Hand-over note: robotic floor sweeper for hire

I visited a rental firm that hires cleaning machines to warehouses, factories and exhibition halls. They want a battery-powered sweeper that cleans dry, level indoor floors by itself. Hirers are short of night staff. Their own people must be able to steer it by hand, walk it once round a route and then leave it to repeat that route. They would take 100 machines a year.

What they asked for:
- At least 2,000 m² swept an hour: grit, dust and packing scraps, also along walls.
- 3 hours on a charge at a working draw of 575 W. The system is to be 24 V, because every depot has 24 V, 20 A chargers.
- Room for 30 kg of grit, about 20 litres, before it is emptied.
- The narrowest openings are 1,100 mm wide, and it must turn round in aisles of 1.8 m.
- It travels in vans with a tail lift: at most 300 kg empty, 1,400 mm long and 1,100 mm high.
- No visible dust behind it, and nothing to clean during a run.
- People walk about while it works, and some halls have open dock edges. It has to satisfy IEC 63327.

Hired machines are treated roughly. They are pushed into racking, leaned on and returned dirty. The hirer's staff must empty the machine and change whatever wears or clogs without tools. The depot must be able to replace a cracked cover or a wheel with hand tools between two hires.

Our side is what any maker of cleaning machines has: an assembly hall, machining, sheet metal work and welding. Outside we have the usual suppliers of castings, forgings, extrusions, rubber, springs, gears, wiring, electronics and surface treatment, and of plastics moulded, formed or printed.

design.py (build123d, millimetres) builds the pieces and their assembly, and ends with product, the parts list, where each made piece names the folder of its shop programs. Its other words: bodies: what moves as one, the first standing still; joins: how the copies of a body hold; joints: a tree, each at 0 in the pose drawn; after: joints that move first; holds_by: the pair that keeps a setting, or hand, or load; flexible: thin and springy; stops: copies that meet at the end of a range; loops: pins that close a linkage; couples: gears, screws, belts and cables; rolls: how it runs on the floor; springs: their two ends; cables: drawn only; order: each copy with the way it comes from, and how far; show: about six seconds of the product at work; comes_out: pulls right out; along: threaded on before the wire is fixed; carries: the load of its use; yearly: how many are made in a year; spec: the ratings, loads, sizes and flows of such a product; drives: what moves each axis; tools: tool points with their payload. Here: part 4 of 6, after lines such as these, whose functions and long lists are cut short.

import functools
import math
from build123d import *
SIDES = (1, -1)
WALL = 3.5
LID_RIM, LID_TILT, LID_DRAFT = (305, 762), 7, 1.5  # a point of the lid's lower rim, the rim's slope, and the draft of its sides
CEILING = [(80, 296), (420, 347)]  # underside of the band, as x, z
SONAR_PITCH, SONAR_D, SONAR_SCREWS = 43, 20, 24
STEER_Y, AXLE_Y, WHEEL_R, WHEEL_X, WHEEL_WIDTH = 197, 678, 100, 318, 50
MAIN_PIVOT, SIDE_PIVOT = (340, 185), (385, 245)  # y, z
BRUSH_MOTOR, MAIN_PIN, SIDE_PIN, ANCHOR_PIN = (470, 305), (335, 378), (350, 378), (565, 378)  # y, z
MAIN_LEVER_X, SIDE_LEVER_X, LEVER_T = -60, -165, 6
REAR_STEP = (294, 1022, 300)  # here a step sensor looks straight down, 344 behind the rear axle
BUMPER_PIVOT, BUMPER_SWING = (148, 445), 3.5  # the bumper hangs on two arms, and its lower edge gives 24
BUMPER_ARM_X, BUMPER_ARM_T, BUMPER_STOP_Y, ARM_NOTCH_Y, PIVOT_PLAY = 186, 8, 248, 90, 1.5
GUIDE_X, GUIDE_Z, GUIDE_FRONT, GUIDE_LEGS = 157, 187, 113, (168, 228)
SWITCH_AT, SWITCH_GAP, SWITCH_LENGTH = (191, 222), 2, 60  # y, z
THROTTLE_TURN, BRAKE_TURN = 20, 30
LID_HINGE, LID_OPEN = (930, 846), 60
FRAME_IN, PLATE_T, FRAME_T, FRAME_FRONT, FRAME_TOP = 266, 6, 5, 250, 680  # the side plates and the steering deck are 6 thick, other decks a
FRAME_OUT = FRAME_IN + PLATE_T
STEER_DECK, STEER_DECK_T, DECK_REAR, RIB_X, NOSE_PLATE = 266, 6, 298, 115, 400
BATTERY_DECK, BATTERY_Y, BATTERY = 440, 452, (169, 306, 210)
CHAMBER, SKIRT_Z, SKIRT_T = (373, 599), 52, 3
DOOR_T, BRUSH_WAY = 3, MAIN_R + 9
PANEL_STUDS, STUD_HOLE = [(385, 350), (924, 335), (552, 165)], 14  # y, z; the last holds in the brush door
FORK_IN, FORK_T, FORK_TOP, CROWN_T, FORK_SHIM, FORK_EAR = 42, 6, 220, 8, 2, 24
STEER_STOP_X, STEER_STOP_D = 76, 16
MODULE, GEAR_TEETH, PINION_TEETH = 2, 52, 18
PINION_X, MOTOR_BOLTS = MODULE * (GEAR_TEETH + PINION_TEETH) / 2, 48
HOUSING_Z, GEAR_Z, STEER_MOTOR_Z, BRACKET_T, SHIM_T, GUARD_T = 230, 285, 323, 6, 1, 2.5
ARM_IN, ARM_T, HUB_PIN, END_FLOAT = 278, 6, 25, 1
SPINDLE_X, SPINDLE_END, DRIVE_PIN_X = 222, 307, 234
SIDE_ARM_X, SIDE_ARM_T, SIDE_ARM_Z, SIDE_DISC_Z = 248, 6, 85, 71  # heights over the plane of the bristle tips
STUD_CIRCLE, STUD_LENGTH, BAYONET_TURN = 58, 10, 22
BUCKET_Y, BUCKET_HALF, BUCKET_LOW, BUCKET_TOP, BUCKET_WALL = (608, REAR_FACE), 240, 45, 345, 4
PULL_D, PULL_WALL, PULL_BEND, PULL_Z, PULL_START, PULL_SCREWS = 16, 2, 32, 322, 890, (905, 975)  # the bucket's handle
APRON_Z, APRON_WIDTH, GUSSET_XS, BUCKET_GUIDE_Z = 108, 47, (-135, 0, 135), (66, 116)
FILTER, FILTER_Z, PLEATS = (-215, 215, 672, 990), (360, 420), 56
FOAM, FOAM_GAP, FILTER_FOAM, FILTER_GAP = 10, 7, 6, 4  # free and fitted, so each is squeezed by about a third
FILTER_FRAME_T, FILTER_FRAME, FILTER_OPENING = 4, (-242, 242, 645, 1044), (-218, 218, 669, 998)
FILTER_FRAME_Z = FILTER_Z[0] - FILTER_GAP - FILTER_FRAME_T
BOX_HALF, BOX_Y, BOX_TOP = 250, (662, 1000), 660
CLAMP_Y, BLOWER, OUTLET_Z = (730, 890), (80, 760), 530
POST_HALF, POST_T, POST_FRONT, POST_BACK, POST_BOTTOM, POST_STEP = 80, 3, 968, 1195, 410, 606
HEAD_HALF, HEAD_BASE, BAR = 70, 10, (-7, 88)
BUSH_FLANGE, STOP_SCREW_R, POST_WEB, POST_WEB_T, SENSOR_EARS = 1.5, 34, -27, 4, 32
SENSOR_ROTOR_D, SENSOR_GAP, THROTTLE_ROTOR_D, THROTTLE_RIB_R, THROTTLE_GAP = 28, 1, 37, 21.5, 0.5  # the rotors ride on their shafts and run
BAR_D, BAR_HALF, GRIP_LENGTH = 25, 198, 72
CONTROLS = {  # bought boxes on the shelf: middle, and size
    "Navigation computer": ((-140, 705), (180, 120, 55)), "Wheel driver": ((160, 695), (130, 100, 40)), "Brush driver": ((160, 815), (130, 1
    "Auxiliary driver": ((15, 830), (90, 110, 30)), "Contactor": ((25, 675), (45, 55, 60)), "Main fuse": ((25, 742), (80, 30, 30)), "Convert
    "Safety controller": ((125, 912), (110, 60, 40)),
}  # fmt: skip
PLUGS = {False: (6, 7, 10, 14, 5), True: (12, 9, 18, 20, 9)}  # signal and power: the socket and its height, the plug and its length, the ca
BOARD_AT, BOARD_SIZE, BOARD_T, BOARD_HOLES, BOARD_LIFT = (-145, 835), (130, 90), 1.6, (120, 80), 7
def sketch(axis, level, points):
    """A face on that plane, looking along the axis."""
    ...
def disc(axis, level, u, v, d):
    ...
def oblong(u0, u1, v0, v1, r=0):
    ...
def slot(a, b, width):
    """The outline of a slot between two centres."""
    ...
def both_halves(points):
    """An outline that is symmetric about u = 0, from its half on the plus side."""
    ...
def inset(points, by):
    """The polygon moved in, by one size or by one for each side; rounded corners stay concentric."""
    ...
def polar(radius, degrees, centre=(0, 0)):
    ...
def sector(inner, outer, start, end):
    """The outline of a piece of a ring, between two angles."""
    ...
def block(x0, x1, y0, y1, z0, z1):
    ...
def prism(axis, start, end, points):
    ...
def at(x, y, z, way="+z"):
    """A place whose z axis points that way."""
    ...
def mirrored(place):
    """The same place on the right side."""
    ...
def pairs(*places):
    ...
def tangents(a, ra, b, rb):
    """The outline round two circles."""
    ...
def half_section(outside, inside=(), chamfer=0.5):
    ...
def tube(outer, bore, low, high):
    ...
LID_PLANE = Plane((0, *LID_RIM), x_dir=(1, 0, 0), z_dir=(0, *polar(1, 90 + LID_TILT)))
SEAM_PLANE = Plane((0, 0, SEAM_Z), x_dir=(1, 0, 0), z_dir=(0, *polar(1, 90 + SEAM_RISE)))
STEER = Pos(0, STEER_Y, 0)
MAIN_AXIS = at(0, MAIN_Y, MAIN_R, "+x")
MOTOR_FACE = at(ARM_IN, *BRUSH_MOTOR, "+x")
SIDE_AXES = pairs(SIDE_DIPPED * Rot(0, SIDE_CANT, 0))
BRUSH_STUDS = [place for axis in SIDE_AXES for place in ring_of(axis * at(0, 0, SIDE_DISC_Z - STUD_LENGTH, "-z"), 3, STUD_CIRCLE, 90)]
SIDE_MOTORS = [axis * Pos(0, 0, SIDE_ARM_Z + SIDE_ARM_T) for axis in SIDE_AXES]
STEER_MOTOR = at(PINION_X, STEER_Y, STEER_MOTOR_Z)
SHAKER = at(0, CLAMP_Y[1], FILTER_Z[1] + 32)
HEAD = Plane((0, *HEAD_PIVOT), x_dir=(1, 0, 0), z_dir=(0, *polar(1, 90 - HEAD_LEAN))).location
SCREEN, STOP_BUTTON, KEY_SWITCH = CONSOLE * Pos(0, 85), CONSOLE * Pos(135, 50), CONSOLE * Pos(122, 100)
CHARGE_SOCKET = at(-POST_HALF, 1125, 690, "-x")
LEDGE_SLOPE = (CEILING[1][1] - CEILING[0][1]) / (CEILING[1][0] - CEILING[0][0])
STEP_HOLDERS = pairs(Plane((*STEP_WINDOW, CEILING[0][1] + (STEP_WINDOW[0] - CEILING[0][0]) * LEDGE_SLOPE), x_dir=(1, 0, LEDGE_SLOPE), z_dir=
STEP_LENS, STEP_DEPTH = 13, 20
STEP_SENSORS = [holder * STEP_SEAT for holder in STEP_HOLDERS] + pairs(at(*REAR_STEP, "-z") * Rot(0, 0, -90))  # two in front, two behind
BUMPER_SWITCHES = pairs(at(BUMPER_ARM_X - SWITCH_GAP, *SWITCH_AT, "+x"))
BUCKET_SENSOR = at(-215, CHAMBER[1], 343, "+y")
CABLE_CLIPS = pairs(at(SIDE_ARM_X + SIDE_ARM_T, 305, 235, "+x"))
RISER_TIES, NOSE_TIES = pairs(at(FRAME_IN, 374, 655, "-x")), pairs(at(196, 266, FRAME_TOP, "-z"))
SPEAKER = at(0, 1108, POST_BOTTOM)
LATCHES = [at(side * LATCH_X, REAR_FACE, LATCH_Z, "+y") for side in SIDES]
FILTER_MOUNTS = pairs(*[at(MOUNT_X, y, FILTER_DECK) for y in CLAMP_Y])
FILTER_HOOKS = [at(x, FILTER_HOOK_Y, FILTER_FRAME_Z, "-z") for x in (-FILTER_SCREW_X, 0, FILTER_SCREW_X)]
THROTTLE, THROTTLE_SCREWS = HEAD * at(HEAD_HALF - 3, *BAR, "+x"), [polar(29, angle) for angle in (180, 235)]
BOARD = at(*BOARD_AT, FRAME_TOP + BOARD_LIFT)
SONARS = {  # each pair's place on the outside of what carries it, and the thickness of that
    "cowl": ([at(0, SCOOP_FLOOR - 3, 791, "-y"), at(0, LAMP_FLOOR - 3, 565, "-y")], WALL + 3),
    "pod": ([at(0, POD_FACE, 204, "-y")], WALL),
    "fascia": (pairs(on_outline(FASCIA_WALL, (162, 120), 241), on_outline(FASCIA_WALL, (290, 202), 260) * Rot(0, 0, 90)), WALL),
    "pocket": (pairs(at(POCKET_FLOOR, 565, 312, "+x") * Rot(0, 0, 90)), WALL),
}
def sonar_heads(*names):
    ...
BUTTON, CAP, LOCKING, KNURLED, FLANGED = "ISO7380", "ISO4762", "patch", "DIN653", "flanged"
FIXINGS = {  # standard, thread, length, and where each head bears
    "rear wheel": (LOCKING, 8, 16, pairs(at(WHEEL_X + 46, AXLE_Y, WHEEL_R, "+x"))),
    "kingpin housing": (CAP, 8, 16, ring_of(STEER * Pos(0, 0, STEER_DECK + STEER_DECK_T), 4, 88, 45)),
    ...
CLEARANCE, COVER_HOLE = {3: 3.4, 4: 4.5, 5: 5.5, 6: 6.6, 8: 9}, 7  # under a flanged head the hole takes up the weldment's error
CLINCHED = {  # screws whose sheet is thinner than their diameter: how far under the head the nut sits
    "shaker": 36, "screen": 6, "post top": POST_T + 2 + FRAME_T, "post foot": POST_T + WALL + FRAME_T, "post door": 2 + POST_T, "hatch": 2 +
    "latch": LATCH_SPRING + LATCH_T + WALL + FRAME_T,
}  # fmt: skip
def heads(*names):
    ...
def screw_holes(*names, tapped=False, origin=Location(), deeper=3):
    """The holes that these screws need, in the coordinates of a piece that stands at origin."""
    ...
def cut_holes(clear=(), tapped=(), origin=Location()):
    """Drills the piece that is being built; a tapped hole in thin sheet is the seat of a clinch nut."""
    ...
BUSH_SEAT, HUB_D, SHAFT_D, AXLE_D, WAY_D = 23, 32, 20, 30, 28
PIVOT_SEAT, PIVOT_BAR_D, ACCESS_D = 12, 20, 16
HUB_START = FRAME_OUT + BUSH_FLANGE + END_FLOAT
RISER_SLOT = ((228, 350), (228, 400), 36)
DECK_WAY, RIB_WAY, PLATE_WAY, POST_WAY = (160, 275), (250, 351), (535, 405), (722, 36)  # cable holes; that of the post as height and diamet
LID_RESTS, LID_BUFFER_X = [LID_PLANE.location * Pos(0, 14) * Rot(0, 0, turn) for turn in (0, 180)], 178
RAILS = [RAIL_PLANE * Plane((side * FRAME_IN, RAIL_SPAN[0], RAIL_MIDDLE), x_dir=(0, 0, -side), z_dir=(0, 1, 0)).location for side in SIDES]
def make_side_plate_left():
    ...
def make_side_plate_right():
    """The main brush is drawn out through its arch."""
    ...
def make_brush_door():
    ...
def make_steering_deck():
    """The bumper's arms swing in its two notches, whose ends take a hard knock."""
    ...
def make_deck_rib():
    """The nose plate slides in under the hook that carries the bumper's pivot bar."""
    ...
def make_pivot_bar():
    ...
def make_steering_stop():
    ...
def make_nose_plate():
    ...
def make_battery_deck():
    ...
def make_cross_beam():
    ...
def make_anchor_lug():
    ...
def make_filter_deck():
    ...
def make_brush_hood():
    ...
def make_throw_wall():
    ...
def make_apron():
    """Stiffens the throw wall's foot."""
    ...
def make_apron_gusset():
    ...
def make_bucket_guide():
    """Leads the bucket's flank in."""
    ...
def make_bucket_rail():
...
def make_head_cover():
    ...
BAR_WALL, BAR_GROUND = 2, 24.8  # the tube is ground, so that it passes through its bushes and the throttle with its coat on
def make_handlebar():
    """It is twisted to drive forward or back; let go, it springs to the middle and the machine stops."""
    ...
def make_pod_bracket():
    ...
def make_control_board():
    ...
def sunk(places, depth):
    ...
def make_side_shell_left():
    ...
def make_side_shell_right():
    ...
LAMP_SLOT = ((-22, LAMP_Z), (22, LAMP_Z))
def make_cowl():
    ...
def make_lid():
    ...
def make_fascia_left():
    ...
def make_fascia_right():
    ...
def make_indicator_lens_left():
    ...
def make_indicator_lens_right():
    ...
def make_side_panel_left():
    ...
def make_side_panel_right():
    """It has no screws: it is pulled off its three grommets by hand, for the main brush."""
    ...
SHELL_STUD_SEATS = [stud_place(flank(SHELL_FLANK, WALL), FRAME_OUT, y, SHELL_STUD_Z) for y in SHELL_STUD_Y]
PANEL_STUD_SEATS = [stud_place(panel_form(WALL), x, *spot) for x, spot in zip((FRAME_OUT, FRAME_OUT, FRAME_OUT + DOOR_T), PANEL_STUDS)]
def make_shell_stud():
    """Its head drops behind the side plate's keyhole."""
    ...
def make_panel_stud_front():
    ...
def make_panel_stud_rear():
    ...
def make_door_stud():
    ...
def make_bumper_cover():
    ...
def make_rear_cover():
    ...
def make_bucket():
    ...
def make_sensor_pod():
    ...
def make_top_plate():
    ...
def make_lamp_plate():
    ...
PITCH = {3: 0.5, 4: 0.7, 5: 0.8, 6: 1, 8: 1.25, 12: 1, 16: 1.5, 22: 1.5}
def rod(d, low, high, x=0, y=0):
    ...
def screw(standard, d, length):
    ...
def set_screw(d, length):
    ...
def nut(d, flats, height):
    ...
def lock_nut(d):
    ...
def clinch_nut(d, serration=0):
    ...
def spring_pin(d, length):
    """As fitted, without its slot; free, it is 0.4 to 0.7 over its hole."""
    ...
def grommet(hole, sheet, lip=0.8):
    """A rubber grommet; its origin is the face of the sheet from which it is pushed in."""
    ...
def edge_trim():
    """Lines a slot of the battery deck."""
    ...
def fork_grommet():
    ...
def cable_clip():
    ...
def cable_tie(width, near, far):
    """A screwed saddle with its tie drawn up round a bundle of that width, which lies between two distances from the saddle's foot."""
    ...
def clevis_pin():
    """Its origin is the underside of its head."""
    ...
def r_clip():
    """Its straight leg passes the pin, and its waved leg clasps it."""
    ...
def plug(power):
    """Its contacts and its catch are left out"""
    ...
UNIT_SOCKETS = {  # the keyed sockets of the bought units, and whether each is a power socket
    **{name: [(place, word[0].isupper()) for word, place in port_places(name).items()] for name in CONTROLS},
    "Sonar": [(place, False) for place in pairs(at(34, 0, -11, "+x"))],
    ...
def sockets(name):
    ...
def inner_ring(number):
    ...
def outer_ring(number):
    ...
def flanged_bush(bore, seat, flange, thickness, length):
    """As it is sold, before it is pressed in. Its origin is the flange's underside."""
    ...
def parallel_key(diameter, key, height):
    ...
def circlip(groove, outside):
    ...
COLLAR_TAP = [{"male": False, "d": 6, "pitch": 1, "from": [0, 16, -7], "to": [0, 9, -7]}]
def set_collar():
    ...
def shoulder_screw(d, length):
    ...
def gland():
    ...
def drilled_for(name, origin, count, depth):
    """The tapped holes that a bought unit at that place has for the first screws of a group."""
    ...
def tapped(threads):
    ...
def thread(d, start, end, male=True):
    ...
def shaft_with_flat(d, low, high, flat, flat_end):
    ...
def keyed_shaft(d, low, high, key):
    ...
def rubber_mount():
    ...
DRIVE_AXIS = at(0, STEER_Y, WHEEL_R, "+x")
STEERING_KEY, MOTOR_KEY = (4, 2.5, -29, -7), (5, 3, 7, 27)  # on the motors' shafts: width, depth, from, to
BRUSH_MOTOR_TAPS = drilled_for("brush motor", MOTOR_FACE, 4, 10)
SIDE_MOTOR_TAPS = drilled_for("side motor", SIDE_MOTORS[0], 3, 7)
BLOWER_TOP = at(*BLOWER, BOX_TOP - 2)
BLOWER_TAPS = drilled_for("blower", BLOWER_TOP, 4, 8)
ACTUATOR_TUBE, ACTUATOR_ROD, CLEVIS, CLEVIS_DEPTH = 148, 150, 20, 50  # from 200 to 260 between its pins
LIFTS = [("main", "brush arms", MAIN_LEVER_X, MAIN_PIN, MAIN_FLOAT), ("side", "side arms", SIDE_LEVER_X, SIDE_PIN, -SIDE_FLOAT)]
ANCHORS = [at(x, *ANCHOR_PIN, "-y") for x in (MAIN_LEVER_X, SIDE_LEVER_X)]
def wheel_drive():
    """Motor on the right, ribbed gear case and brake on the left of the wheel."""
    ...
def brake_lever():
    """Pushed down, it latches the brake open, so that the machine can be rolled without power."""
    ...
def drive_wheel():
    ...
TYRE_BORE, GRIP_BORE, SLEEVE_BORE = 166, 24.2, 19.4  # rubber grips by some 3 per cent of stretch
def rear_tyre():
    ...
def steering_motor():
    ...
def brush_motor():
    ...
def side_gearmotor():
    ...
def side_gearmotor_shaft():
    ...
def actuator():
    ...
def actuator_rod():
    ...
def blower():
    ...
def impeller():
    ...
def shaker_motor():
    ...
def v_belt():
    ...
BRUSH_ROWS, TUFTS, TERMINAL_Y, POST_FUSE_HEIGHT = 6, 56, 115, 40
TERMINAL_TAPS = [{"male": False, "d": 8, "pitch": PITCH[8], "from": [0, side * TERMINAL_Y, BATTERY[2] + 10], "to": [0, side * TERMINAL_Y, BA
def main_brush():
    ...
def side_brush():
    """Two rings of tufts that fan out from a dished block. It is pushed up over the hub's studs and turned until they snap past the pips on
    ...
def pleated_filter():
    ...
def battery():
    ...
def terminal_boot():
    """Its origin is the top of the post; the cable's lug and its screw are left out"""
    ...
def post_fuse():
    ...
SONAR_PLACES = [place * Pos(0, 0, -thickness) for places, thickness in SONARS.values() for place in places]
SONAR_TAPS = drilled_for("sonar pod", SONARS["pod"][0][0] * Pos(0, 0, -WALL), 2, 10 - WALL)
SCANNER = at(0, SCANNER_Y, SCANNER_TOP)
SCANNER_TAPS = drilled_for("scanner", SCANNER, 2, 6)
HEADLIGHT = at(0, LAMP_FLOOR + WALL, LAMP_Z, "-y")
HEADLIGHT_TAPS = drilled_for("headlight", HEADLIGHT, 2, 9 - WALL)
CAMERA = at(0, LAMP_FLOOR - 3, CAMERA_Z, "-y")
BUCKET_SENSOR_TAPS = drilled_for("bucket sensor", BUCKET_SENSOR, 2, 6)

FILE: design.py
THROTTLE_TAPS = drilled_for("throttle", THROTTLE, 2, 5)
THROTTLE_SET, ROTOR_SET = at(0, THROTTLE_ROTOR_D / 2, -28, "+y"), at(0, 16, POST_WEB - 48, "+y")  # their set screws
THROTTLE_SET_TAP, ROTOR_SET_TAP = [[{"male": False, "d": d, "pitch": PITCH[d], "from": list(place.position), "to": list((place * Pos(0, 0, -7)).position)}] for d, place in ((6, THROTTLE_SET), (4, ROTOR_SET))]
SPEAKER_TAPS = drilled_for("speaker", SPEAKER * Pos(0, 0, POST_T), 2, 5)
HINGE_TAPS = drilled_for("hinge", Location(), 4, 6)
LEDGE = inset([(80, 100), (420, 100), *CEILING[::-1]], -WALL)[2:]
INDICATOR = Plane((232, 100, LEDGE[1][1] + (232 - LEDGE[1][0]) * LEDGE_SLOPE), x_dir=(1, 0.34, LEDGE_SLOPE), z_dir=(-LEDGE_SLOPE, 0, 1)).location
LID_SIDE, LEAF_T, STOP_R, STOP_ANGLE = 214.6, 5, 10, 310


def control_box(name):
    width, length, height = CONTROLS[name][1]
    with BuildPart() as part:
        extrude(sketch("z", 0, oblong(-width / 2, width / 2, -length / 2, length / 2, 3)), height)
        extrude(sketch("z", 0, oblong(-width / 2 - 12, width / 2 + 12, -12, 12, 3)), 3)
        add(sockets(name))
        if length > 80:  # cooling ribs
            add([block(x - 2.5, x + 2.5, 28 - length / 2, length / 2 - 28, height - 6, height) for x in range(10 - width // 2, width // 2 - 9, 10)], mode=Mode.SUBTRACT)
        with Locations(*[(side * (width / 2 + 6), 0) for side in SIDES]):
            Hole(CLEARANCE[4] / 2)
    return part.part


def sonar():
    with BuildPart() as part:
        extrude(sketch("z", -16, oblong(-34, 34, -18, 18, 8)), 16)
        add([rod(SONAR_D, 0, 11, side * SONAR_PITCH / 2) for side in SIDES])
        add(sockets("Sonar"))
        add([*tapped(SONAR_TAPS), *[rod(SONAR_D - 5, 10, 11, side * SONAR_PITCH / 2) for side in SIDES]], mode=Mode.SUBTRACT)
    return part.part


def sonar_sleeve():
    with BuildPart() as part:
        revolve(sketch("y", 0, [(SLEEVE_BORE / 2, 0), (17.5, 0), (17, 8, 2.5), (SLEEVE_BORE / 2, 8)]), Axis.Z)
    return part.part


def scanner():
    with BuildPart() as part:
        extrude(sketch("z", -33, oblong(-25, 25, -25, 25, 5)), 33)
        revolve(sketch("y", 0, [(0, -33), (24, -33), (24, -40), (22, -42), (20, -73, 3), (0, -73)]), Axis.Z)
        add(sockets("Laser scanner"))
        add(tapped(SCANNER_TAPS), mode=Mode.SUBTRACT)
    return part.part


def headlight():
    with BuildPart() as part:
        extrude(sketch("z", -22, oblong(-41, 41, -18, 18, 6)), 22)
        for side in SIDES:
            extrude(sketch("z", -10, slot((side * 33, -29), (side * 33, -10), 14)), 10)
        extrude(sketch("z", 0, slot((LAMP_SLOT[0][0], 0), (LAMP_SLOT[1][0], 0), 30)), WALL + 4)
        with Locations((0, 0, WALL + 4)), GridLocations(9, 9, 6, 2):
            Cylinder(3, 1.6)
        add(sockets("Headlight"))
        add(tapped(HEADLIGHT_TAPS), mode=Mode.SUBTRACT)
    return part.part


def panel_device(front, depth):
    """A round device for a 22 mm panel hole, with these steps in front of the panel."""
    with BuildPart() as part:
        revolve(half_section([(20, -depth, -15), (22, -15, 0), *front], chamfer=0.6), Axis.Z)
    return part.part


def key_switch():
    with BuildPart() as part:
        add(panel_device([(29, 0, 6), (18, 6, 9)], 40))
        extrude(sketch("y", -1, both_halves([(4, 9), (4, 13), (11, 15, 3), (11, 28, 6)])), 2)
    return part.part


def touch_screen():
    with BuildPart() as part:
        extrude(sketch("z", 0, oblong(-96, 96, -55, 55, 5)), 4)
        extrude(sketch("z", -24, oblong(-82, 82, -49, 49, 3)), 24)
        extrude(sketch("z", 3, oblong(-77, 77, -43, 43)), 1, mode=Mode.SUBTRACT)
        add(sockets("Touch screen"))
        cut_holes(clear=["screen"], origin=SCREEN)
    return part.part


def optical_sensor(name, holes):
    with BuildPart() as part:
        extrude(sketch("z", -STEP_DEPTH, oblong(-16, 16, -10, 18, 3)), STEP_DEPTH)
        add(sockets(name))
        add(holes, mode=Mode.SUBTRACT)
    return part.part


def bumper_switch():
    return Part() + [rod(12, -SWITCH_LENGTH, 0), *sockets("Bumper switch")]


def speaker():
    with BuildPart() as part:
        extrude(sketch("z", 0, oblong(-60, 60, -28, 28, 10)), 9)
        revolve(sketch("y", 0, [(0, 9), (27, 9), (18, 22), (18, 34), (0, 34)]), Axis.Z)
        extrude(sketch("z", 0, oblong(-43, 43, -24, 24, 6)), 4, mode=Mode.SUBTRACT)
        add(sockets("Speaker"))
        add(tapped(SPEAKER_TAPS), mode=Mode.SUBTRACT)
    return part.part


def angle_sensor():
    top = POST_WEB - 30
    with BuildPart() as part:
        add(rod(46, top - 12, top))
        extrude(sketch("z", top - 5, slot((-SENSOR_EARS, 0), (SENSOR_EARS, 0), 13)), 5)
        add(sockets("Angle sensor"))
        add(rod(SENSOR_ROTOR_D + 2 * SENSOR_GAP, top - 12, top), mode=Mode.SUBTRACT)
        cut_holes(clear=["angle sensor"], origin=HEAD)
    return part.part


def sensor_rotor():
    """The magnet ring, set on the head's shaft."""
    with BuildPart() as part:
        add([tube(SENSOR_ROTOR_D, 20.02, POST_WEB - 43, POST_WEB - 30), tube(32, 20.02, POST_WEB - 53, POST_WEB - 43)])
        add(tapped(ROTOR_SET_TAP), mode=Mode.SUBTRACT)
    return part.part


def throttle():
    """Its centring spring and contacts are left out"""
    with BuildPart() as part:
        add([rod(48, -22, 0), prism("z", -22, 0, sector(20, 36, 165, 250)), *sockets("Throttle")])
        add([rod(THROTTLE_ROTOR_D + 2 * THROTTLE_GAP, -22, 0), prism("z", -14, -8, sector(15, THROTTLE_RIB_R + THROTTLE_GAP, -15 - THROTTLE_TURN, 15 + THROTTLE_TURN)), *tapped(THROTTLE_TAPS)], mode=Mode.SUBTRACT)
    return part.part


def throttle_rotor():
    """Its rib ends the twist, and keeps the handlebar from sliding."""
    with BuildPart() as part:
        add([tube(THROTTLE_ROTOR_D, BAR_D + 0.1, -34, -1), prism("z", -13.9, -8.1, sector(15, THROTTLE_RIB_R, -15, 15))])
        add(tapped(THROTTLE_SET_TAP), mode=Mode.SUBTRACT)
    return part.part


def grip():
    with BuildPart() as part:
        revolve(sketch("y", 0, [(GRIP_BORE / 2, 0), (16, 0, 1), (16, GRIP_LENGTH, 4), (0, GRIP_LENGTH), (0, GRIP_LENGTH - 3), (GRIP_BORE / 2, GRIP_LENGTH - 3)]), Axis.Z)
    return part.part


def hinge_base():
    """The left one; a stop pin runs in the leaf's slot."""
    wall, x = POST_FRONT - 2, LID_SIDE - LEAF_T
    with BuildPart() as part:
        extrude(sketch("x", 162, oblong(wall - 9, wall, 805, 825)), x - 162)
        extrude(sketch("x", x - 8, tangents((wall - 10, 815), 9.5, LID_HINGE, 9)), 8)
        extrude(disc("x", x, *LID_HINGE, 8), LEAF_T)
        extrude(disc("x", x, *polar(STOP_R, STOP_ANGLE, LID_HINGE), 4), LEAF_T)
        add(tapped(HINGE_TAPS[:2]), mode=Mode.SUBTRACT)
    return part.part


def hinge_leaf():
    ends = [polar(STOP_R, STOP_ANGLE + turn) for turn in (0, LID_OPEN)]
    rails = [[polar(STOP_R + out, STOP_ANGLE + turn * LID_OPEN / 2) for turn in range(3)] for out in (2.02, -2.02)]
    with BuildPart() as part:
        extrude(sketch("x", 0, tangents((0, 0), 14.5, (-75, 0), 12)), LEAF_T)
        with Locations((LEAF_T / 2, 0, 0)):  # the pad that is bonded to the lid has the lid's draft
            add(extrude(sketch("z", -8, oblong(-4.07, 4.07, -70, -12)), 24, dir=(0, 0, 1), taper=LID_DRAFT, mode=Mode.PRIVATE))
        extrude(disc("x", 0, 0, 0, 8.06), LEAF_T, mode=Mode.SUBTRACT)
        outline = [rails[0][0], (*rails[0][1], "arc"), rails[0][2], (*polar(2.02, STOP_ANGLE + LID_OPEN + 90, ends[1]), "arc"), rails[1][2], (*rails[1][1], "arc"), rails[1][0], (*polar(2.02, STOP_ANGLE - 90, ends[0]), "arc")]
        extrude(sketch("x", 0, outline), LEAF_T, mode=Mode.SUBTRACT)
    return part.part


# ---------------------------------------------------------------- where everything stands


def sized(standard, d, length):
    """The places of all screws of one size."""
    return [place for *size, places in FIXINGS.values() if size == [standard, d, length] for place in places]


def along_x(xs, y=0, z=0):
    return [at(x, y, z, "+x") for x in xs]


def stacked(places, *levels):
    return [place * Pos(0, 0, level) for place in places for level in levels]


def behind_sheet(places, depth):
    """Where nuts sit on screws at those places."""
    return [place * Pos(0, 0, -depth) * Rot(180, 0, 0) for place in places]


def clinch_places(d):
    return [place for name, depth in CLINCHED.items() if FIXINGS[name][1] == d for place in behind_sheet(heads(name), depth)]


HERE, ABOUT = Location(), Rot(0, 0, 180)
KINGPIN_AT = STEER * Pos(0, 0, FORK_TOP)
PINION_AT = STEER * Pos(PINION_X, 0, PINION_Z) * Rot(0, 0, 180 / PINION_TEETH)
WHEELS = pairs(at(WHEEL_X, AXLE_Y, WHEEL_R, "+x"))
BRUSH_ENDS = pairs(MAIN_AXIS)
GUIDES = pairs(at(GUIDE_X, GUIDE_FRONT, GUIDE_Z, "+y"))
CLEVIS_PINS = [*[at(MAIN_LEVER_X + CLEVIS / 2, *pin, "+x") for pin in (ANCHOR_PIN, MAIN_PIN)], *[at(SIDE_LEVER_X - CLEVIS / 2, *pin, "-x") for pin in (ANCHOR_PIN, SIDE_PIN)]]
PANEL_DEVICES = [(STOP_BUTTON, 2), (KEY_SWITCH, 2), (CHARGE_SOCKET, POST_T), (CAMERA, 3 + WALL)]
BATTERIES = [Pos(side * (BATTERY[0] + 0.4) / 2, BATTERY_Y, BATTERY_DECK) for side in SIDES]
ON_SHELF = {name: Pos(*spot, FRAME_TOP) for name, (spot, _) in CONTROLS.items()}
IDLER_PIN = at(-HUB_START - HUB_PIN, MAIN_PIVOT[0], MAIN_PIVOT[1] + HUB_D / 2) * Rot(0, 0, -90)
PIVOT_BUSHES = [*pairs(at(BUMPER_ARM_X, *BUMPER_PIVOT, "-x")), *pairs(at(FRAME_IN, *SIDE_PIVOT, "-x"))]
PIVOT_SCREWS = [place * at(0, 0, PIVOT_PLAY - 10, "-z") for place in PIVOT_BUSHES]
TERMINALS = [place * Pos(0, end * TERMINAL_Y, BATTERY[2] + 10) for place in BATTERIES for end in SIDES]  # the first is +24 V and the third 0 V
SHELL_STUDS = pairs(*[place for place, _ in SHELL_STUD_SEATS])
PANEL_GROMMETS = [mirrored(place) for place, _ in PANEL_STUD_SEATS]
SHAFT_BUSHES = [*pairs(at(FRAME_OUT, *MAIN_PIVOT, "+x")), HEAD, HEAD * at(0, 0, -PIVOT_LENGTH, "-z")]
GROMMETS = [*pairs(at(*DECK_WAY, STEER_DECK + STEER_DECK_T)), *pairs(at(FRAME_OUT, *PLATE_WAY, "+x")), at(RIB_X + FRAME_T, *RIB_WAY, "+x")]
PINION_SHAFT, PULLEY_AT = PINION_AT * Pos(0, 0, STEER_MOTOR_Z - PINION_Z), at(MOTOR_PULLEY_X, *BRUSH_MOTOR, "+x")
SET_SCREWS = [PINION_AT * at(13.5, 0, PINION_SCREW, "+x"), PULLEY_AT * at(15, 0, 4, "+x"), SHAKER * at(8.5, 0, -15, "+x"), HEAD * ROTOR_SET]
UP = Rot(-90, 0, 0)  # lays a pin along y
UNITS = {  # where the units with sockets stand
    **{name: [place] for name, place in ON_SHELF.items()}, "Sonar": SONAR_PLACES, "Wheel drive": [DRIVE_AXIS], "Brush motor": [MOTOR_FACE], "Steering motor": [STEER_MOTOR],
    "Step sensor": STEP_SENSORS, "Bucket sensor": [BUCKET_SENSOR], "Bumper switch": BUMPER_SWITCHES, "Indicator lamp": pairs(INDICATOR), "Headlight": [HEADLIGHT], "Camera": [CAMERA],
    "Laser scanner": [SCANNER], "Side gearmotor": SIDE_MOTORS, "Lift actuator": ANCHORS, "Blower": [BLOWER_TOP], "Shaker motor": [SHAKER], "Speaker": [SPEAKER * Pos(0, 0, POST_T)],
    "Angle sensor": [HEAD], "Throttle": [THROTTLE], "Touch screen": [SCREEN],
}  # fmt: skip
PLUGGED = {  # for signal and for power plugs: the unit and the place of each
    power: [(f"{name}-{k}", place * seat) for name, places in UNITS.items() for k, place in enumerate(places, 1) for seat, kind in UNIT_SOCKETS[name] if kind == power] for power in PLUGS
}

if __name__ == "__main__":
    lid_rest, deck_rib, anchor_lug, bucket_rail, axle_bracket = make_lid_rest(), make_deck_rib(), make_anchor_lug(), make_bucket_rail(), make_axle_bracket()
    guide_bracket, lug, fascia_stay, cowl_stay, shell_stay = make_guide_bracket(), make_panel_lug(), make_fascia_stay(), make_cowl_stay(), make_shell_stay()
    flap, flap_strip, side_skirt, skirt_strip, fork_leg = make_flap(), make_flap_strip(), make_side_skirt(), make_skirt_strip(), make_fork_leg()
    wheel_centre, wheel_spacer, arm_hub, brush_housing, brush_spindle = make_wheel_centre(), make_wheel_spacer(), make_arm_hub(), make_brush_housing(), make_brush_spindle()
    bearing_spacer, side_brush_hub, guide_rod, bumper_spring = make_bearing_spacer(), make_side_brush_hub(), make_guide_rod(), make_bumper_spring()
    cowl_lug, filter_box_side, filter_clamp, post_side_lower = make_cowl_lug(), make_filter_box_side(), make_filter_clamp(), make_post_side_lower()
    latch, gusset, bucket_guide, bumper_arm, float_block = make_bucket_latch(), make_apron_gusset(), make_bucket_guide(), make_bumper_arm(), make_float_block()
    step_holder, step_lug, shell_stud, plugs = make_step_holder(), make_step_lug(), make_shell_stud(), {power: plug(power) for power in PLUGS}
    screws = {size: screw(*size) for size in {fixing[:3] for fixing in FIXINGS.values()}}
    brush, sonar_pair, sleeve, hinge, indicator = side_brush(), sonar(), sonar_sleeve(), hinge_base(), Part() + [block(-70, 70, -6, 6, 0, 24), *sockets("Indicator lamp")]
    assembly = Compound(
        children=[
            HERE * make_side_plate_left(),  # Side plate left-1
            HERE * make_side_plate_right(),  # Side plate right-1
            HERE * make_steering_deck(),  # Steering deck-1
            *[place * deck_rib for place in (HERE, Pos(-2 * RIB_X - FRAME_T))],  # Deck rib
            HERE * make_nose_plate(),  # Nose plate-1
            at(0, *BUMPER_PIVOT, "+x") * make_pivot_bar(),  # Pivot bar-1
            Pos(STEER_STOP_X, STEER_Y, FORK_TOP - CROWN_T) * make_steering_stop(),  # Steering stop-1
            HERE * make_battery_deck(),  # Battery deck-1
            HERE * make_cross_beam(),  # Cross beam-1
            *[place * anchor_lug for place in along_x((MAIN_LEVER_X, SIDE_LEVER_X), *ANCHOR_PIN)],  # Anchor lug
            HERE * make_filter_deck(),  # Filter deck-1
            HERE * make_brush_hood(),  # Brush hood-1
            HERE * make_throw_wall(),  # Throw wall-1
            HERE * make_apron(),  # Apron-1
            *[Pos(x, CHAMBER[1] + 2, APRON_Z) * gusset for x in GUSSET_XS],  # Apron gusset

            *[place * bucket_guide for place in (HERE, Pos(0, 0, sum(BUCKET_GUIDE_Z)) * Rot(0, 180, 0))],  # Bucket guide
            *[place * bucket_rail for place in RAILS],  # Bucket rail
            *[place * axle_bracket for place in (HERE, Pos(0, 2 * AXLE_Y) * ABOUT)],  # Axle bracket
            at(0, AXLE_Y, WHEEL_R, "+x") * make_rear_axle(),  # Rear axle-1
            *[Pos(side * GUIDE_X) * guide_bracket for side in SIDES],  # Guide bracket
            *[toward_frame(place) * lug for place in heads("panel")],  # Panel lug
            *[place * step_lug for place in (HERE, Pos(0, 2 * REAR_STEP[1]) * ABOUT)],  # Step lug
            HERE * make_brush_door(),  # Brush door-1
            *[place * turn * fascia_stay for place, turn in zip(heads("fascia side"), (HERE, ABOUT))],  # Fascia stay
            HERE * make_cowl_bridge(),  # Cowl bridge-1
            *[place * cowl_stay for place in heads("cowl high")],  # Cowl stay
            *[place * cowl_lug for place in heads("cowl low")],  # Cowl lug
            *[place * lid_rest for place in LID_RESTS],  # Lid rest
            *[place * at(LID_BUFFER_X, 0, -3, "-z") * Solid.make_cone(4.2, 5, 3, Plane((0, 0, -3))) for place in LID_RESTS],  # Lid buffer
            HERE * make_shelf(),  # Shelf-1
            *[place * shell_stay for place in heads("shell top")],  # Shell stay
            HERE * make_battery_strap(),  # Battery strap-1
            Pos(0, BATTERY_Y, BATTERY_DECK + BATTERY[2] + FOAM_GAP) * make_battery_pad(),  # Battery pad-1
            *[at(0, y, SKIRT_Z, "-y") * flap for y in (CHAMBER[0], CHAMBER[1] + 2 + SKIRT_T)],  # Flap
            *[at(0, y, SKIRT_Z, "-y") * flap_strip for y in (CHAMBER[0] - SKIRT_T, CHAMBER[1] + 4 + SKIRT_T)],  # Flap strip
            *[place * lock_nut(5) for place in behind_sheet(heads("front flap", "rear flap"), 4 + SKIRT_T)],  # Lock nut M5
            *[place * side_skirt for place in along_x((FRAME_IN - SKIRT_T, -FRAME_OUT), 0, SKIRT_Z - 4)],  # Side skirt
            *[place * skirt_strip for place in along_x((FRAME_IN - SKIRT_T - FRAME_T, SKIRT_T - FRAME_OUT), 0, SKIRT_Z - 4)],  # Skirt strip
            KINGPIN_AT * make_kingpin(),  # Kingpin-1
            STEER * Pos(0, 0, HOUSING_Z) * make_kingpin_housing(),  # Kingpin housing-1
            *[place * inner_ring(6205) for place in stacked([KINGPIN_AT], 11, 50)],  # Kingpin bearing inner ring
            *[place * outer_ring(6205) for place in stacked([KINGPIN_AT], 11, 50)],  # Kingpin bearing outer ring
            KINGPIN_AT * Pos(0, 0, 26) * make_kingpin_spacer(),  # Kingpin spacer-1
            KINGPIN_AT * parallel_key(25, KINGPIN_KEY, 7),  # Kingpin key-1
            KINGPIN_AT * circlip(KINGPIN_GROOVE, 31),  # Kingpin circlip-1
            STEER * Pos(0, 0, GEAR_Z) * make_steering_gear(),  # Steering gear-1
            PINION_AT * make_steering_pinion(),  # Steering pinion-1
            HERE * make_steering_bracket(),  # Steering bracket-1
            HERE * make_mesh_shim(),  # Mesh shim-1
            STEER * make_gear_guard(),  # Gear guard-1
            STEER_MOTOR * steering_motor(),  # Steering motor-1
            PINION_SHAFT * keyed_shaft(12, -33, 24, STEERING_KEY),  # Steering motor shaft-1
            PINION_SHAFT * parallel_key(12, STEERING_KEY, 4),  # Pinion key-1
            *[place * set_screw(4, 6) for place in SET_SCREWS],  # Set screw M4x6
            KINGPIN_AT * make_fork_crown(),  # Fork crown-1
            *[STEER * turn * fork_leg for turn in (HERE, ABOUT)],  # Fork leg
            HERE * make_fork_shim(),  # Fork shim-1
            STEER * Pos(0, 0, FORK_TOP - CROWN_T) * make_lead_guard(),  # Lead guard-1
            DRIVE_AXIS * wheel_drive(),  # Wheel drive-1
            DRIVE_AXIS * brake_lever(),  # Brake lever-1
            DRIVE_AXIS * drive_wheel(),  # Drive wheel-1
            *[place * wheel_centre for place in WHEELS],  # Wheel centre
            *[place * rear_tyre() for place in WHEELS],  # Rear tyre
            *[place * inner_ring(6004) for place in stacked(WHEELS, 4, 32)],  # Wheel bearing inner ring
            *[place * outer_ring(6004) for place in stacked(WHEELS, 4, 32)],  # Wheel bearing outer ring
            *[place * wheel_spacer for place in stacked(WHEELS, 16)],  # Wheel spacer
            *[place * tube(24, 8.4, -2, 0) for place in heads("rear wheel")],  # Wheel washer
            *[place * flanged_bush(SHAFT_D, BUSH_SEAT, 30, BUSH_FLANGE, 7) for place in SHAFT_BUSHES],  # Shaft bush
            *[place * flanged_bush(10, PIVOT_SEAT, 18, 1, 9) for place in PIVOT_BUSHES],  # Pivot bush
            *[place * shoulder_screw(10, 10) for place in PIVOT_SCREWS],  # Pivot screw
            at(0, *MAIN_PIVOT, "+x") * make_main_shaft(),  # Main shaft-1
            at(0, *SIDE_PIVOT, "+x") * make_side_shaft(),  # Side shaft-1
            *[place * arm_hub for place in MAIN_HUBS],  # Arm hub
            *[place * Pos(0, -HUB_D / 2, HUB_PIN) * UP * spring_pin(6, HUB_D) for place in MAIN_HUBS[::2]],  # Hub pin
            IDLER_PIN * clevis_pin(),  # Idler pin-1
            IDLER_PIN * r_clip(),  # Idler clip-1
            Pos(MAIN_LEVER_X) * make_main_lever(),  # Main lever-1
            Pos(SIDE_LEVER_X) * make_side_lever(),  # Side lever-1
            *[at(x, *pin, "+x") * float_block for _, _, x, pin, _ in LIFTS],  # Float block
            HERE * make_drive_arm(),  # Drive arm-1
            Pos(-2 * ARM_IN - ARM_T) * make_idler_arm(),  # Idler arm-1
            *[place * brush_housing for place in stacked(BRUSH_ENDS, BEARING_X)],  # Brush housing
            *[place * inner_ring(6002) for place in stacked(BRUSH_ENDS, BEARING_X, BEARING_X + 32)],  # Brush bearing inner ring
            *[place * outer_ring(6002) for place in stacked(BRUSH_ENDS, BEARING_X, BEARING_X + 32)],  # Brush bearing outer ring
            *[place * bearing_spacer for place in stacked(BRUSH_ENDS, BEARING_X + 9)],  # Bearing spacer
            *[place * brush_spindle for place in stacked(BRUSH_ENDS, SPINDLE_X)],  # Brush spindle
            *[place * Pos(0, -35, DRIVE_PIN_X) * UP * spring_pin(8, 70) for place in BRUSH_ENDS],  # Drive pin
            MAIN_AXIS * Pos(0, 0, SPINDLE_X) * parallel_key(15, SPINDLE_KEY, 5),  # Pulley key-1
            MAIN_AXIS * Pos(0, 0, PULLEY_X) * make_brush_pulley(),  # Brush pulley-1
            BRUSH_ENDS[1] * Pos(0, 0, PULLEY_X) * make_idler_collar(),  # Idler collar-1
            *[place * tube(18, 6.4, -1.6, 0) for place in heads("spindle") + sunk(heads("bucket handle"), PULL_D + BUCKET_WALL)],  # Large washer
            MAIN_AXIS * main_brush(),  # Main brush-1
            MOTOR_FACE * brush_motor(),  # Brush motor-1
            MOTOR_FACE * keyed_shaft(14, -28, SPINDLE_END - ARM_IN, MOTOR_KEY),  # Brush motor shaft-1
            MOTOR_FACE * parallel_key(14, MOTOR_KEY, 5),  # Motor key-1
            PULLEY_AT * make_motor_pulley(),  # Motor pulley-1
            HERE * v_belt(),  # Belt-1
            HERE * make_side_arm_left(),  # Side arm left-1
            HERE * make_side_arm_right(),  # Side arm right-1
            *[place * ABOUT * cable_clip() for place in CABLE_CLIPS],  # Cable clip
            *[place * side_gearmotor() for place in SIDE_MOTORS],  # Side gearmotor
            *[place * side_gearmotor_shaft() for place in SIDE_MOTORS],  # Side gearmotor shaft
            *[place * side_brush_hub for place in stacked(SIDE_AXES, SIDE_DISC_Z)],  # Side brush hub
            *[place * Pos(0, -14, SIDE_DISC_Z + SIDE_PIN_Z) * UP * spring_pin(4, 28) for place in SIDE_AXES],  # Brush pin
            *[place * shoulder_screw(6, STUD_LENGTH) for place in BRUSH_STUDS],  # Brush stud
            *[place * Rot(0, 0, side * BAYONET_TURN) * brush for place, side in zip(SIDE_AXES, SIDES)],  # Side brush
            *[place * actuator() for place in ANCHORS],  # Lift actuator
            *[at(x, *pin, "-y") * actuator_rod() for _, _, x, pin, _ in LIFTS],  # Actuator rod
            *[place * shoulder_screw(8, CLEVIS) for place in CLEVIS_PINS],  # Clevis screw
            *[place * lock_nut(6) for place in behind_sheet(CLEVIS_PINS, CLEVIS) + behind_sheet(heads("bucket handle"), PULL_D + BUCKET_WALL + 1.6)],  # Lock nut M6
            HERE * make_bumper_carrier(),  # Bumper carrier-1
            *[Pos(side * (BUMPER_ARM_X + BUMPER_ARM_T / 2)) * bumper_arm for side in SIDES],  # Bumper arm
            *[place * guide_rod for place in GUIDES],  # Guide rod
            *[place * bumper_spring for place in GUIDES],  # Bumper spring
            *[place * tube(22, 6.4, -6, 0) for place in heads("guide rear")],  # Rod collar
            *[place * bumper_switch() for place in BUMPER_SWITCHES],  # Bumper switch
            *[place * Pos(0, 0, GUIDE_X + side * (GUIDE_SECTION["w"] / 2 + 2) - 2 - BUMPER_ARM_X + SWITCH_GAP) * nut(12, 17, 4) for place in BUMPER_SWITCHES for side in SIDES],  # Switch nut
            *[place * step_holder for place in STEP_HOLDERS],  # Step holder
            *[place * tube(INSERT_D, 3, -INSERT_LENGTH, 0) for place in sunk(heads("step sensor")[:4], STEP_DEPTH)],  # Insert M3
            *[place * optical_sensor("Step sensor", screw_holes("step sensor", origin=STEP_SENSORS[0])) for place in STEP_SENSORS],  # Step sensor
            BUCKET_SENSOR * optical_sensor("Bucket sensor", tapped(BUCKET_SENSOR_TAPS)),  # Bucket sensor-1
            HERE * make_bumper_cover(),  # Bumper cover-1
            HERE * make_filter_box(),  # Filter box-1
            *[place * filter_box_side for place in (HERE, Pos(2 - 2 * BOX_HALF))],  # Filter box side
            HERE * pleated_filter(),  # Filter-1
            *[place * rubber_mount() for place in FILTER_MOUNTS],  # Rubber mount
            HERE * make_filter_frame(),  # Filter frame-1
            Pos(0, 0, FILTER_Z[0] - FILTER_GAP) * make_filter_gasket(),  # Filter gasket-1
            *[place * tube(10, 5.3, -FILTER_FRAME_T - FILTER_GAP, -FILTER_FRAME_T) for place in heads("filter frame")],  # Frame spacer
            *[place * tube(8, 5.3, FILTER_FRAME_Z - FILTER_Z[0], 0) for place in FILTER_HOOKS],  # Hook sleeve
            *[place * tube(15, 5.3, 0, 1) for place in FILTER_HOOKS],  # Hook washer
            *[Pos(0, y) * filter_clamp for y in CLAMP_Y],  # Filter clamp
            Pos(0, CLAMP_Y[1] - CLAMP_HALF) * make_shaker_comb(),  # Shaker comb-1
            *[place * tube(8, 4.3, -30, 0) for place in sunk(heads("shaker"), 4) + sunk(heads("angle sensor"), 5)],  # Long spacer
            SHAKER * shaker_motor(),  # Shaker motor-1
            SHAKER * shaft_with_flat(6, -23, 14, 2.5, -6),  # Shaker motor shaft-1
            SHAKER * Pos(-ECCENTRICITY, 0, -22) * make_eccentric(),  # Eccentric-1
            BLOWER_TOP * blower(),  # Blower-1
            BLOWER_TOP * impeller(),  # Impeller-1
            BOX_GLAND * gland(),  # Gland-1
            BOX_GLAND * Pos(0, 0, -10) * nut(16, 24, 8),  # Gland nut-1
            at(0, CHAMBER[1] + 2 + FOAM, 0, "-y") * make_mouth_gasket(),  # Mouth gasket-1
            Pos(0, 0, FILTER_FRAME_Z - FOAM) * make_deck_gasket(),  # Deck gasket-1
            HERE * make_bucket(),  # Bucket-1
            HERE * make_bucket_handle(),  # Bucket handle-1
            *[place * ABOUT * latch for place in LATCHES],  # Bucket latch
            *[place * tube(16, 8.4, 0, 0.5) for place in sunk(heads("latch"), 0.5)],  # Latch washer
            *[place * battery() for place in BATTERIES],  # Battery
            TERMINALS[0] * post_fuse(),  # Post fuse-1
            *[place * terminal_boot() for place in TERMINALS[1:]],  # Terminal boot
            ON_SHELF["Navigation computer"] * control_box("Navigation computer"),  # Navigation computer-1
            ON_SHELF["Wheel driver"] * control_box("Wheel driver"),  # Wheel driver-1
            ON_SHELF["Brush driver"] * control_box("Brush driver"),  # Brush driver-1
            ON_SHELF["Auxiliary driver"] * control_box("Auxiliary driver"),  # Auxiliary driver-1
            ON_SHELF["Contactor"] * control_box("Contactor"),  # Contactor-1
            ON_SHELF["Main fuse"] * control_box("Main fuse"),  # Main fuse-1
            ON_SHELF["Converter"] * control_box("Converter"),  # Converter-1
            ON_SHELF["Safety controller"] * control_box("Safety controller"),  # Safety controller-1
            *[place * tube(STANDOFF_D, 3, 0, FRAME_T + BOARD_LIFT) for place in BOARD_POSTS],  # Standoff
            BOARD * make_control_board(),  # Control board-1
            HERE * make_console(),  # Console-1
            SCREEN * touch_screen(),  # Touch screen-1
            STOP_BUTTON * panel_device([(29, 0, 6), (18, 6, 12), (40, 12, 22), (34, 22, 24)], 42),  # Emergency stop-1
            KEY_SWITCH * key_switch(),  # Key switch-1
            CHARGE_SOCKET * panel_device([(34, 0, 4), (30, 4, 20)], 38),  # Charge socket-1
            CAMERA * (panel_device([(25, 0, 1.5)], 40) + sockets("Camera")),  # Camera-1
            *[place * Pos(0, 0, -thickness) * tube(29, 22, -5, 0) for place, thickness in PANEL_DEVICES],  # Lock ring
            HERE * hinge,  # Lid hinge left-1
            HERE * mirror(hinge, Plane.YZ),  # Lid hinge right-1
            *[Pos(x, *LID_HINGE) * hinge_leaf() for x in (LID_SIDE - LEAF_T, -LID_SIDE)],  # Hinge leaf
            HERE * make_post_top(),  # Post top-1
            HERE * make_post_foot(),  # Post foot-1
            HERE * make_post_side_left(),  # Post side left-1
            Pos(POST_T - 2 * POST_HALF) * make_post_side(),  # Post side-1
            *[Pos(x) * post_side_lower for x in (0, 3 * POST_T - 2 * POST_HALF)],  # Post side lower
            HERE * make_post_door(),  # Post door-1
            HERE * make_hatch(),  # Hatch-1
            SPEAKER * Pos(0, 0, POST_T) * speaker(),  # Speaker-1
            HEAD * make_pivot_tube(),  # Pivot tube-1
            HEAD * make_post_web(),  # Post web-1
            HEAD * make_head_shaft(),  # Head shaft-1
            HEAD * Pos(0, 0, COLLAR_Z) * tube(29, 21, 0, 0.5),  # Head washer-1
            HEAD * Pos(0, 0, COLLAR_Z) * set_collar(),  # Set collar-1
            *[place * set_screw(6, 6) for place in (HEAD * at(0, 16, COLLAR_Z - 7, "+y"), THROTTLE * THROTTLE_SET * Pos(0, 0, (BAR_GROUND - BAR_D) / 2))],  # Set screw M6x6
            HEAD * angle_sensor(),  # Angle sensor-1
            HEAD * sensor_rotor(),  # Sensor rotor-1
            HEAD * make_head_base(),  # Head base-1
            HEAD * make_head_side_left(),  # Head side left-1
            HEAD * Pos(3 - 2 * HEAD_HALF) * make_head_side(),  # Head side-1
            *[HEAD * place * flanged_bush(BAR_D, BAR_SEAT, 35, BUSH_FLANGE, 5) for place in pairs(at(HEAD_HALF, *BAR, "+x"))],  # Bar bush
            THROTTLE * throttle(),  # Throttle-1
            THROTTLE * throttle_rotor(),  # Throttle rotor-1
            HEAD * make_head_cover(),  # Head cover-1
            HEAD * KEYPAD * prism("z", 0, 1.5, oblong(-58, 58, -32, 32, 5)),  # Keypad-1
            HEAD * at(0, *BAR, "+x") * make_handlebar(),  # Handlebar-1
            *[HEAD * place * grip() for place in pairs(at(BAR_HALF - GRIP_LENGTH, *BAR, "+x"))],  # Grip
            HERE * make_pod_bracket(),  # Pod bracket-1
            HERE * make_sensor_pod(),  # Sensor pod-1
            SCANNER * scanner(),  # Laser scanner-1
            HERE * make_cowl(),  # Cowl-1
            HERE * make_top_plate(),  # Top plate-1
            HERE * make_lamp_plate(),  # Lamp plate-1
            HEADLIGHT * headlight(),  # Headlight-1
            *[place * lock_nut(3) for place in behind_sheet(heads("top plate"), 3 + WALL)],  # Lock nut M3
            LID_PLANE.location * make_lid(),  # Lid-1
            SEAM_PLANE.location * make_side_shell_left(),  # Side shell left-1
            SEAM_PLANE.location * make_side_shell_right(),  # Side shell right-1
            *[place * shell_stud for place in SHELL_STUDS],  # Shell stud
            HERE * make_fascia_left(),  # Fascia left-1
            HERE * make_fascia_right(),  # Fascia right-1
            HERE * make_indicator_lens_left(),  # Indicator lens left-1
            HERE * make_indicator_lens_right(),  # Indicator lens right-1
            *[place * indicator for place in pairs(INDICATOR)],  # Indicator lamp
            HERE * make_side_panel_left(),  # Side panel left-1
            HERE * make_side_panel_right(),  # Side panel right-1
            PANEL_GROMMETS[0] * make_panel_stud_front(),  # Panel stud front-1
            PANEL_GROMMETS[1] * make_panel_stud_rear(),  # Panel stud rear-1
            PANEL_GROMMETS[2] * make_door_stud(),  # Door stud-1
            *[place * grommet(STUD_HOLE, PLATE_T) for place in PANEL_GROMMETS[:2]],  # Panel grommet
            PANEL_GROMMETS[2] * grommet(STUD_HOLE, DOOR_T),  # Door grommet-1
            HERE * make_rear_cover(),  # Rear cover-1
            *[place * sonar_pair for place in SONAR_PLACES],  # Sonar
            *[place * sleeve for place in sonar_heads(*SONARS)],  # Sonar sleeve
            *[place * grommet(WAY_D, PLATE_T) for place in GROMMETS],  # Grommet
            at(0, POST_FRONT + POST_T, POST_WAY[0], "+y") * grommet(POST_WAY[1], POST_T + 2 + FRAME_T),  # Post grommet-1
            HEAD * Pos(0, 0, HEAD_BASE + 3) * grommet(14, 3, 0),  # Head grommet-1
            STEER * fork_grommet(),  # Fork grommet-1
            *[Pos(side * RISER_SLOT[0][0], (RISER_SLOT[0][1] + RISER_SLOT[1][1]) / 2, BATTERY_DECK) * edge_trim() for side in SIDES],  # Edge trim
            *[place * cable_tie(68, 22, 54) for place in RISER_TIES],  # Riser tie
            *[place * cable_tie(24, 8, 34) for place in NOSE_TIES],  # Nose tie
            *[place * plugs[False] for _, place in PLUGGED[False]],  # Plug
            *[place * plugs[True] for _, place in PLUGGED[True]],  # Power plug
            *[place * clinch_nut(3) for place in clinch_places(3)],  # Clinch nut M3
            *[place * clinch_nut(4) for place in clinch_places(4)],  # Clinch nut M4
            *[place * clinch_nut(6) for place in clinch_places(6)],  # Clinch nut M6
            *[place * clinch_nut(8, 0.1) for place in clinch_places(8)],  # Clinch nut M8
            *[place * screws[BUTTON, 3, 8] for place in sized(BUTTON, 3, 8)],  # Button screw M3x8
            *[place * screws[BUTTON, 3, 10] for place in sized(BUTTON, 3, 10)],  # Button screw M3x10
            *[place * screws[BUTTON, 3, 12] for place in sized(BUTTON, 3, 12)],  # Button screw M3x12
            *[place * screws[BUTTON, 4, 8] for place in sized(BUTTON, 4, 8)],  # Button screw M4x8
            *[place * screws[BUTTON, 5, 8] for place in sized(BUTTON, 5, 8)],  # Button screw M5x8
            *[place * screws[BUTTON, 5, 10] for place in sized(BUTTON, 5, 10)],  # Button screw M5x10
            *[place * screws[BUTTON, 5, 12] for place in sized(BUTTON, 5, 12)],  # Button screw M5x12
            *[place * screws[BUTTON, 5, 16] for place in sized(BUTTON, 5, 16)],  # Button screw M5x16
            *[place * screws[BUTTON, 6, 12] for place in sized(BUTTON, 6, 12)],  # Button screw M6x12
            *[place * screws[BUTTON, 6, 16] for place in sized(BUTTON, 6, 16)],  # Button screw M6x16
            *[place * screws[BUTTON, 6, 30] for place in sized(BUTTON, 6, 30)],  # Button screw M6x30
            *[place * screws[FLANGED, 5, 10] for place in sized(FLANGED, 5, 10)],  # Flanged screw M5x10
            *[place * screws[CAP, 3, 25] for place in sized(CAP, 3, 25)],  # Cap screw M3x25
            *[place * screws[CAP, 4, 40] for place in sized(CAP, 4, 40)],  # Cap screw M4x40
            *[place * screws[CAP, 5, 12] for place in sized(CAP, 5, 12)],  # Cap screw M5x12
            *[place * screws[CAP, 6, 8] for place in sized(CAP, 6, 8)],  # Cap screw M6x8
            *[place * screws[CAP, 6, 12] for place in sized(CAP, 6, 12)],  # Cap screw M6x12
            *[place * screws[CAP, 6, 16] for place in sized(CAP, 6, 16)],  # Cap screw M6x16
            *[place * screws[CAP, 8, 16] for place in sized(CAP, 8, 16)],  # Cap screw M8x16

            *[place * screws[KNURLED, 5, 16] for place in sized(KNURLED, 5, 16)],  # Knurled screw M5x16
            *[place * screws[KNURLED, 6, 10] for place in sized(KNURLED, 6, 10)],  # Knurled screw M6x10
            *[place * screws[LOCKING, 6, 12] for place in sized(LOCKING, 6, 12)],  # Locking screw M6x12
            *[place * screws[LOCKING, 8, 16] for place in sized(LOCKING, 8, 16)],  # Locking screw M8x16
            *[place * screws[LOCKING, 8, 20] for place in sized(LOCKING, 8, 20)],  # Locking screw M8x20
        ]
    )


# ---------------------------------------------------------------- the product


def screw_name(standard, d, length):
    kind = {BUTTON: "Button", CAP: "Cap", LOCKING: "Locking", KNURLED: "Knurled", FLANGED: "Flanged"}[standard]
    return f"{kind} screw M{d}x{length}"


STEEL, FREE_CUTTING, ALUMINIUM = "mild steel S235", "free-cutting steel 11SMnPb30", "aluminium 6061-T6"
WHITE, BLACK, GREY = "#e9e4df", "#151515", "#3a3d42"
FRAME_PIECES = (
    "Side plate left, Side plate right, Steering deck, Deck rib, Nose plate, Battery deck, Cross beam, Anchor lug, Filter deck, Brush hood, Throw wall, Bucket rail, Axle bracket, Rear axle, "
    "Guide bracket, Panel lug, Step lug, Fascia stay, Cowl bridge, Cowl stay, Cowl lug, Lid rest, Pivot bar, Steering stop, Apron, Apron gusset, Bucket guide"
)
MADE = [  # material, finish, pieces
    (STEEL, f"{GREY} paint", FRAME_PIECES),
    (STEEL, f"{GREY} paint", "Shelf, Shell stay, Battery strap, Steering bracket, Fork crown, Fork leg, Arm hub, Main lever, Drive arm, Idler arm, Bumper carrier, Filter box, Filter box side"),
    (STEEL, f"{GREY} paint", "Brush door, Bumper arm, Bucket handle"),
    ("structural steel S355", f"{BLACK} paint", "Side arm left, Side arm right"),
    (STEEL, f"{BLACK} paint", "Side shaft, Side lever"),
    (STEEL, "#b9bcc0 paint", "Hatch"),
    (STEEL, f"{BLACK} paint", "Console, Post top, Post foot, Post side left, Post side, Post side lower, Post web, Pivot tube, Post door, Head base, Head side left, Head side, Head cover, Handlebar, Bucket latch"),
    (STEEL, f"{WHITE} paint", "Pod bracket"),
    (STEEL, "zinc steel", "Flap strip, Skirt strip, Filter clamp, Filter frame, Mesh shim, Fork shim, Shaker comb"),
    ("steel C45", "blackened steel", "Kingpin, Steering gear, Steering pinion"),
    (FREE_CUTTING, "zinc steel", "Kingpin housing, Kingpin spacer, Wheel spacer, Main shaft, Brush spindle, Bearing spacer, Idler collar, Motor pulley, Guide rod, Eccentric, Head shaft"),
    (ALUMINIUM, "aluminium", "Brush housing, Brush pulley"),
    (FREE_CUTTING, "blackened steel", "Side brush hub"),
    (ALUMINIUM, f"{GREY} paint", "Wheel centre"),
    ("aluminium 5052-H32", f"{BLACK} paint", "Top plate, Lamp plate"),
    ("acetal (POM)", "black plastic", "Float block"),
    ("spring steel", "steel", "Bumper spring"),
    ("rubber NBR", "black rubber", "Flap, Side skirt"),
    ("foam", "black foam", "Mouth gasket, Deck gasket, Filter gasket, Battery pad"),  # soft polyurethane with a sealed, slippery skin, self-adhesive
    ("ABS", f"{WHITE} plastic", "Side shell left, Side shell right, Fascia left, Fascia right, Side panel left, Side panel right, Bumper cover"),
    ("ABS", f"{BLACK} plastic", "Cowl, Lid, Rear cover"),
    ("PA12", f"{WHITE} paint", "Sensor pod"),
    ("PA12", "grey plastic", "Gear guard, Lead guard, Step holder, Shell stud, Panel stud front, Panel stud rear, Door stud"),
    ("HDPE", f"{GREY} plastic", "Bucket"),
    ("acrylic", "#aeb4bf plastic", "Indicator lens left, Indicator lens right"),
    ("FR4", "green plastic", "Control board"),
]
STANDARD = {
    **{f"Lock nut M{d}": f"ISO10511 M{d}" for d in (3, 5, 6)}, **{f"Clinch nut M{d}": f"CLINCH M{d}" for d in (3, 4, 6)}, "Set screw M6x6": "ISO4026 M6x6", "Set screw M4x6": "ISO4026 M4x6",
    "Gland": "GLAND M16", "Gland nut": "ISO4035 M16x1.5", "Latch washer": "DIN137 M8", "Standoff": "STANDOFF M3x12", "Lid buffer": "FOOT 10x3", "Insert M3": "INSERT M3x4",
    **{screw_name(*fixing[:3]): "{} M{}x{}".format(*fixing[:3]) for fixing in FIXINGS.values() if fixing[0] in (BUTTON, CAP)},
}  # fmt: skip
WHEEL_DRIVE = "wheel motor 24 V 250 W, geared 36:1, with spring brake and its latching hand release, encoder and urethane wheel 200 x 70"
STEERING_MOTOR = "geared motor 24 V 60 W, 100:1, 10 Nm, with multi-turn absolute encoder"
MAIN_MOTOR = "brush motor 24 V 250 W, 1300 rpm, 1.8 Nm"
SIDE_MOTOR = "worm-geared motor 24 V 40 W, 100 rpm, 3 Nm"
ACTUATOR = "linear actuator 24 V 30 W, 500 N, 10 mm/s, stroke 60, self-locking, with limit switches and position sensor"
FAN, SHAKER_MOTOR, HINGE = "blower motor 24 V 120 W, 6000 rpm, with radial fan and inlet guard", "shaker motor 24 V 30 W, 3000 rpm", "torque hinge 5 Nm with 60 degree stop"
PANEL_THREAD = thread(22, 0, -15)
ANGLE_SENSOR, TWIST_THROTTLE = "hollow-shaft magnetic angle sensor 5 V, bore 20", "hollow-shaft twist throttle 12 V, bore 25, spring-centred, with two enabling contacts"
BOUGHT = {  # what is ordered, material, finish, grams, threads
    "Wheel drive": (WHEEL_DRIVE, "steel", "black paint", 8200), "Drive wheel": (WHEEL_DRIVE, "urethane", "#d9772b plastic", 3800), "Brake lever": (WHEEL_DRIVE, "steel", "red paint", 50),
    "Steering motor": (STEERING_MOTOR, "steel", "black paint", 1900), "Steering motor shaft": (STEERING_MOTOR, "steel", "steel", 60),
    "Brush motor": (MAIN_MOTOR, "steel", "black paint", 4600, BRUSH_MOTOR_TAPS), "Brush motor shaft": (MAIN_MOTOR, "steel", "steel", 70),
    "Side gearmotor": (SIDE_MOTOR, "steel", "black paint", 1150, SIDE_MOTOR_TAPS), "Side gearmotor shaft": (SIDE_MOTOR, "steel", "steel", 55),
    "Lift actuator": (ACTUATOR, "aluminium", "aluminium", 850), "Actuator rod": (ACTUATOR, "stainless steel", "steel", 150),
    "Blower": (FAN, "steel", "black paint", 2900, BLOWER_TAPS), "Impeller": (FAN, "aluminium", "aluminium", 150),
    "Shaker motor": (SHAKER_MOTOR, "steel", "zinc steel", 420), "Shaker motor shaft": (SHAKER_MOTOR, "steel", "steel", 10),
    # the arm hinges are drawn to their mounting faces, without the friction discs
    "Lid hinge left": (HINGE, "steel", "black paint", 110, HINGE_TAPS[:2]), "Lid hinge right": (HINGE, "steel", "black paint", 110, HINGE_TAPS[2:]), "Hinge leaf": (HINGE, "steel", "black paint", 150),
    **{
        f"{kind} bearing {ring} ring": (f"sealed ball bearing {number}-2RS", "bearing steel", "steel", grams)
        for kind, number, rings in (("Kingpin", 6205, (48, 82)), ("Wheel", 6004, (24, 45)), ("Brush", 6002, (11, 20))) for ring, grams in zip(("inner", "outer"), rings)
    },
    "Hub pin": ("spring pin ISO 8752 6 x 32", "spring steel", "blackened steel", 4), "Drive pin": ("spring pin ISO 8752 8 x 70", "spring steel", "blackened steel", 16),
    "Brush pin": ("spring pin ISO 8752 4 x 28", "spring steel", "blackened steel", 2),
    "Head washer": ("wave spring washer 21 x 29, 150 N as fitted", "spring steel", "steel", 1.2),
    "Rear tyre": ("solid tyre 200 x 50 for a beaded rim of 170", "rubber", f"{GREY} rubber", 520),
    "Main brush": ("tufted roller brush 200 x 500, slotted core 60", "PP", "black plastic", 1700), "Side brush": ("tufted side brush 335, bayonet block for three studs", "PA6", "black plastic", 650),
    "Belt": ("cogged V-belt ZX, pitch length 670", "rubber", "black rubber", 40), "Filter": ("pleated polyester panel filter 430 x 318 x 60, 1.6 m2", "PET", "white plastic", 1500),
    "Battery": ("sealed deep-cycle lead-acid battery 12 V 90 Ah", "PP", "dark grey plastic", 29000, TERMINAL_TAPS),
    "Post fuse": ("covered battery terminal fuse 125 A, M8 stud", "PBT", "red plastic", 90, thread(8, 0, -10)), "Terminal boot": ("terminal boot for a post of 20", "rubber", "black rubber", 10),
    "Kingpin key": ("parallel key DIN 6885 8 x 7 x 18", "steel", "steel", 7), "Pulley key": ("parallel key DIN 6885 5 x 5 x 14", "steel", "steel", 3),
    "Pinion key": ("parallel key DIN 6885 4 x 4 x 22", "steel", "steel", 3), "Motor key": ("parallel key DIN 6885 5 x 5 x 20", "steel", "steel", 4),
    "Kingpin circlip": ("circlip DIN 471 25 x 1.2", "spring steel", "blackened steel", 2), "Set collar": ("set collar DIN 705 A20", "steel", "zinc steel", 50, COLLAR_TAP),
    "Wheel washer": ("large washer ISO 7093 M8", "steel", "zinc steel", 6), "Large washer": ("large washer ISO 7093 M6", "steel", "zinc steel", 3),
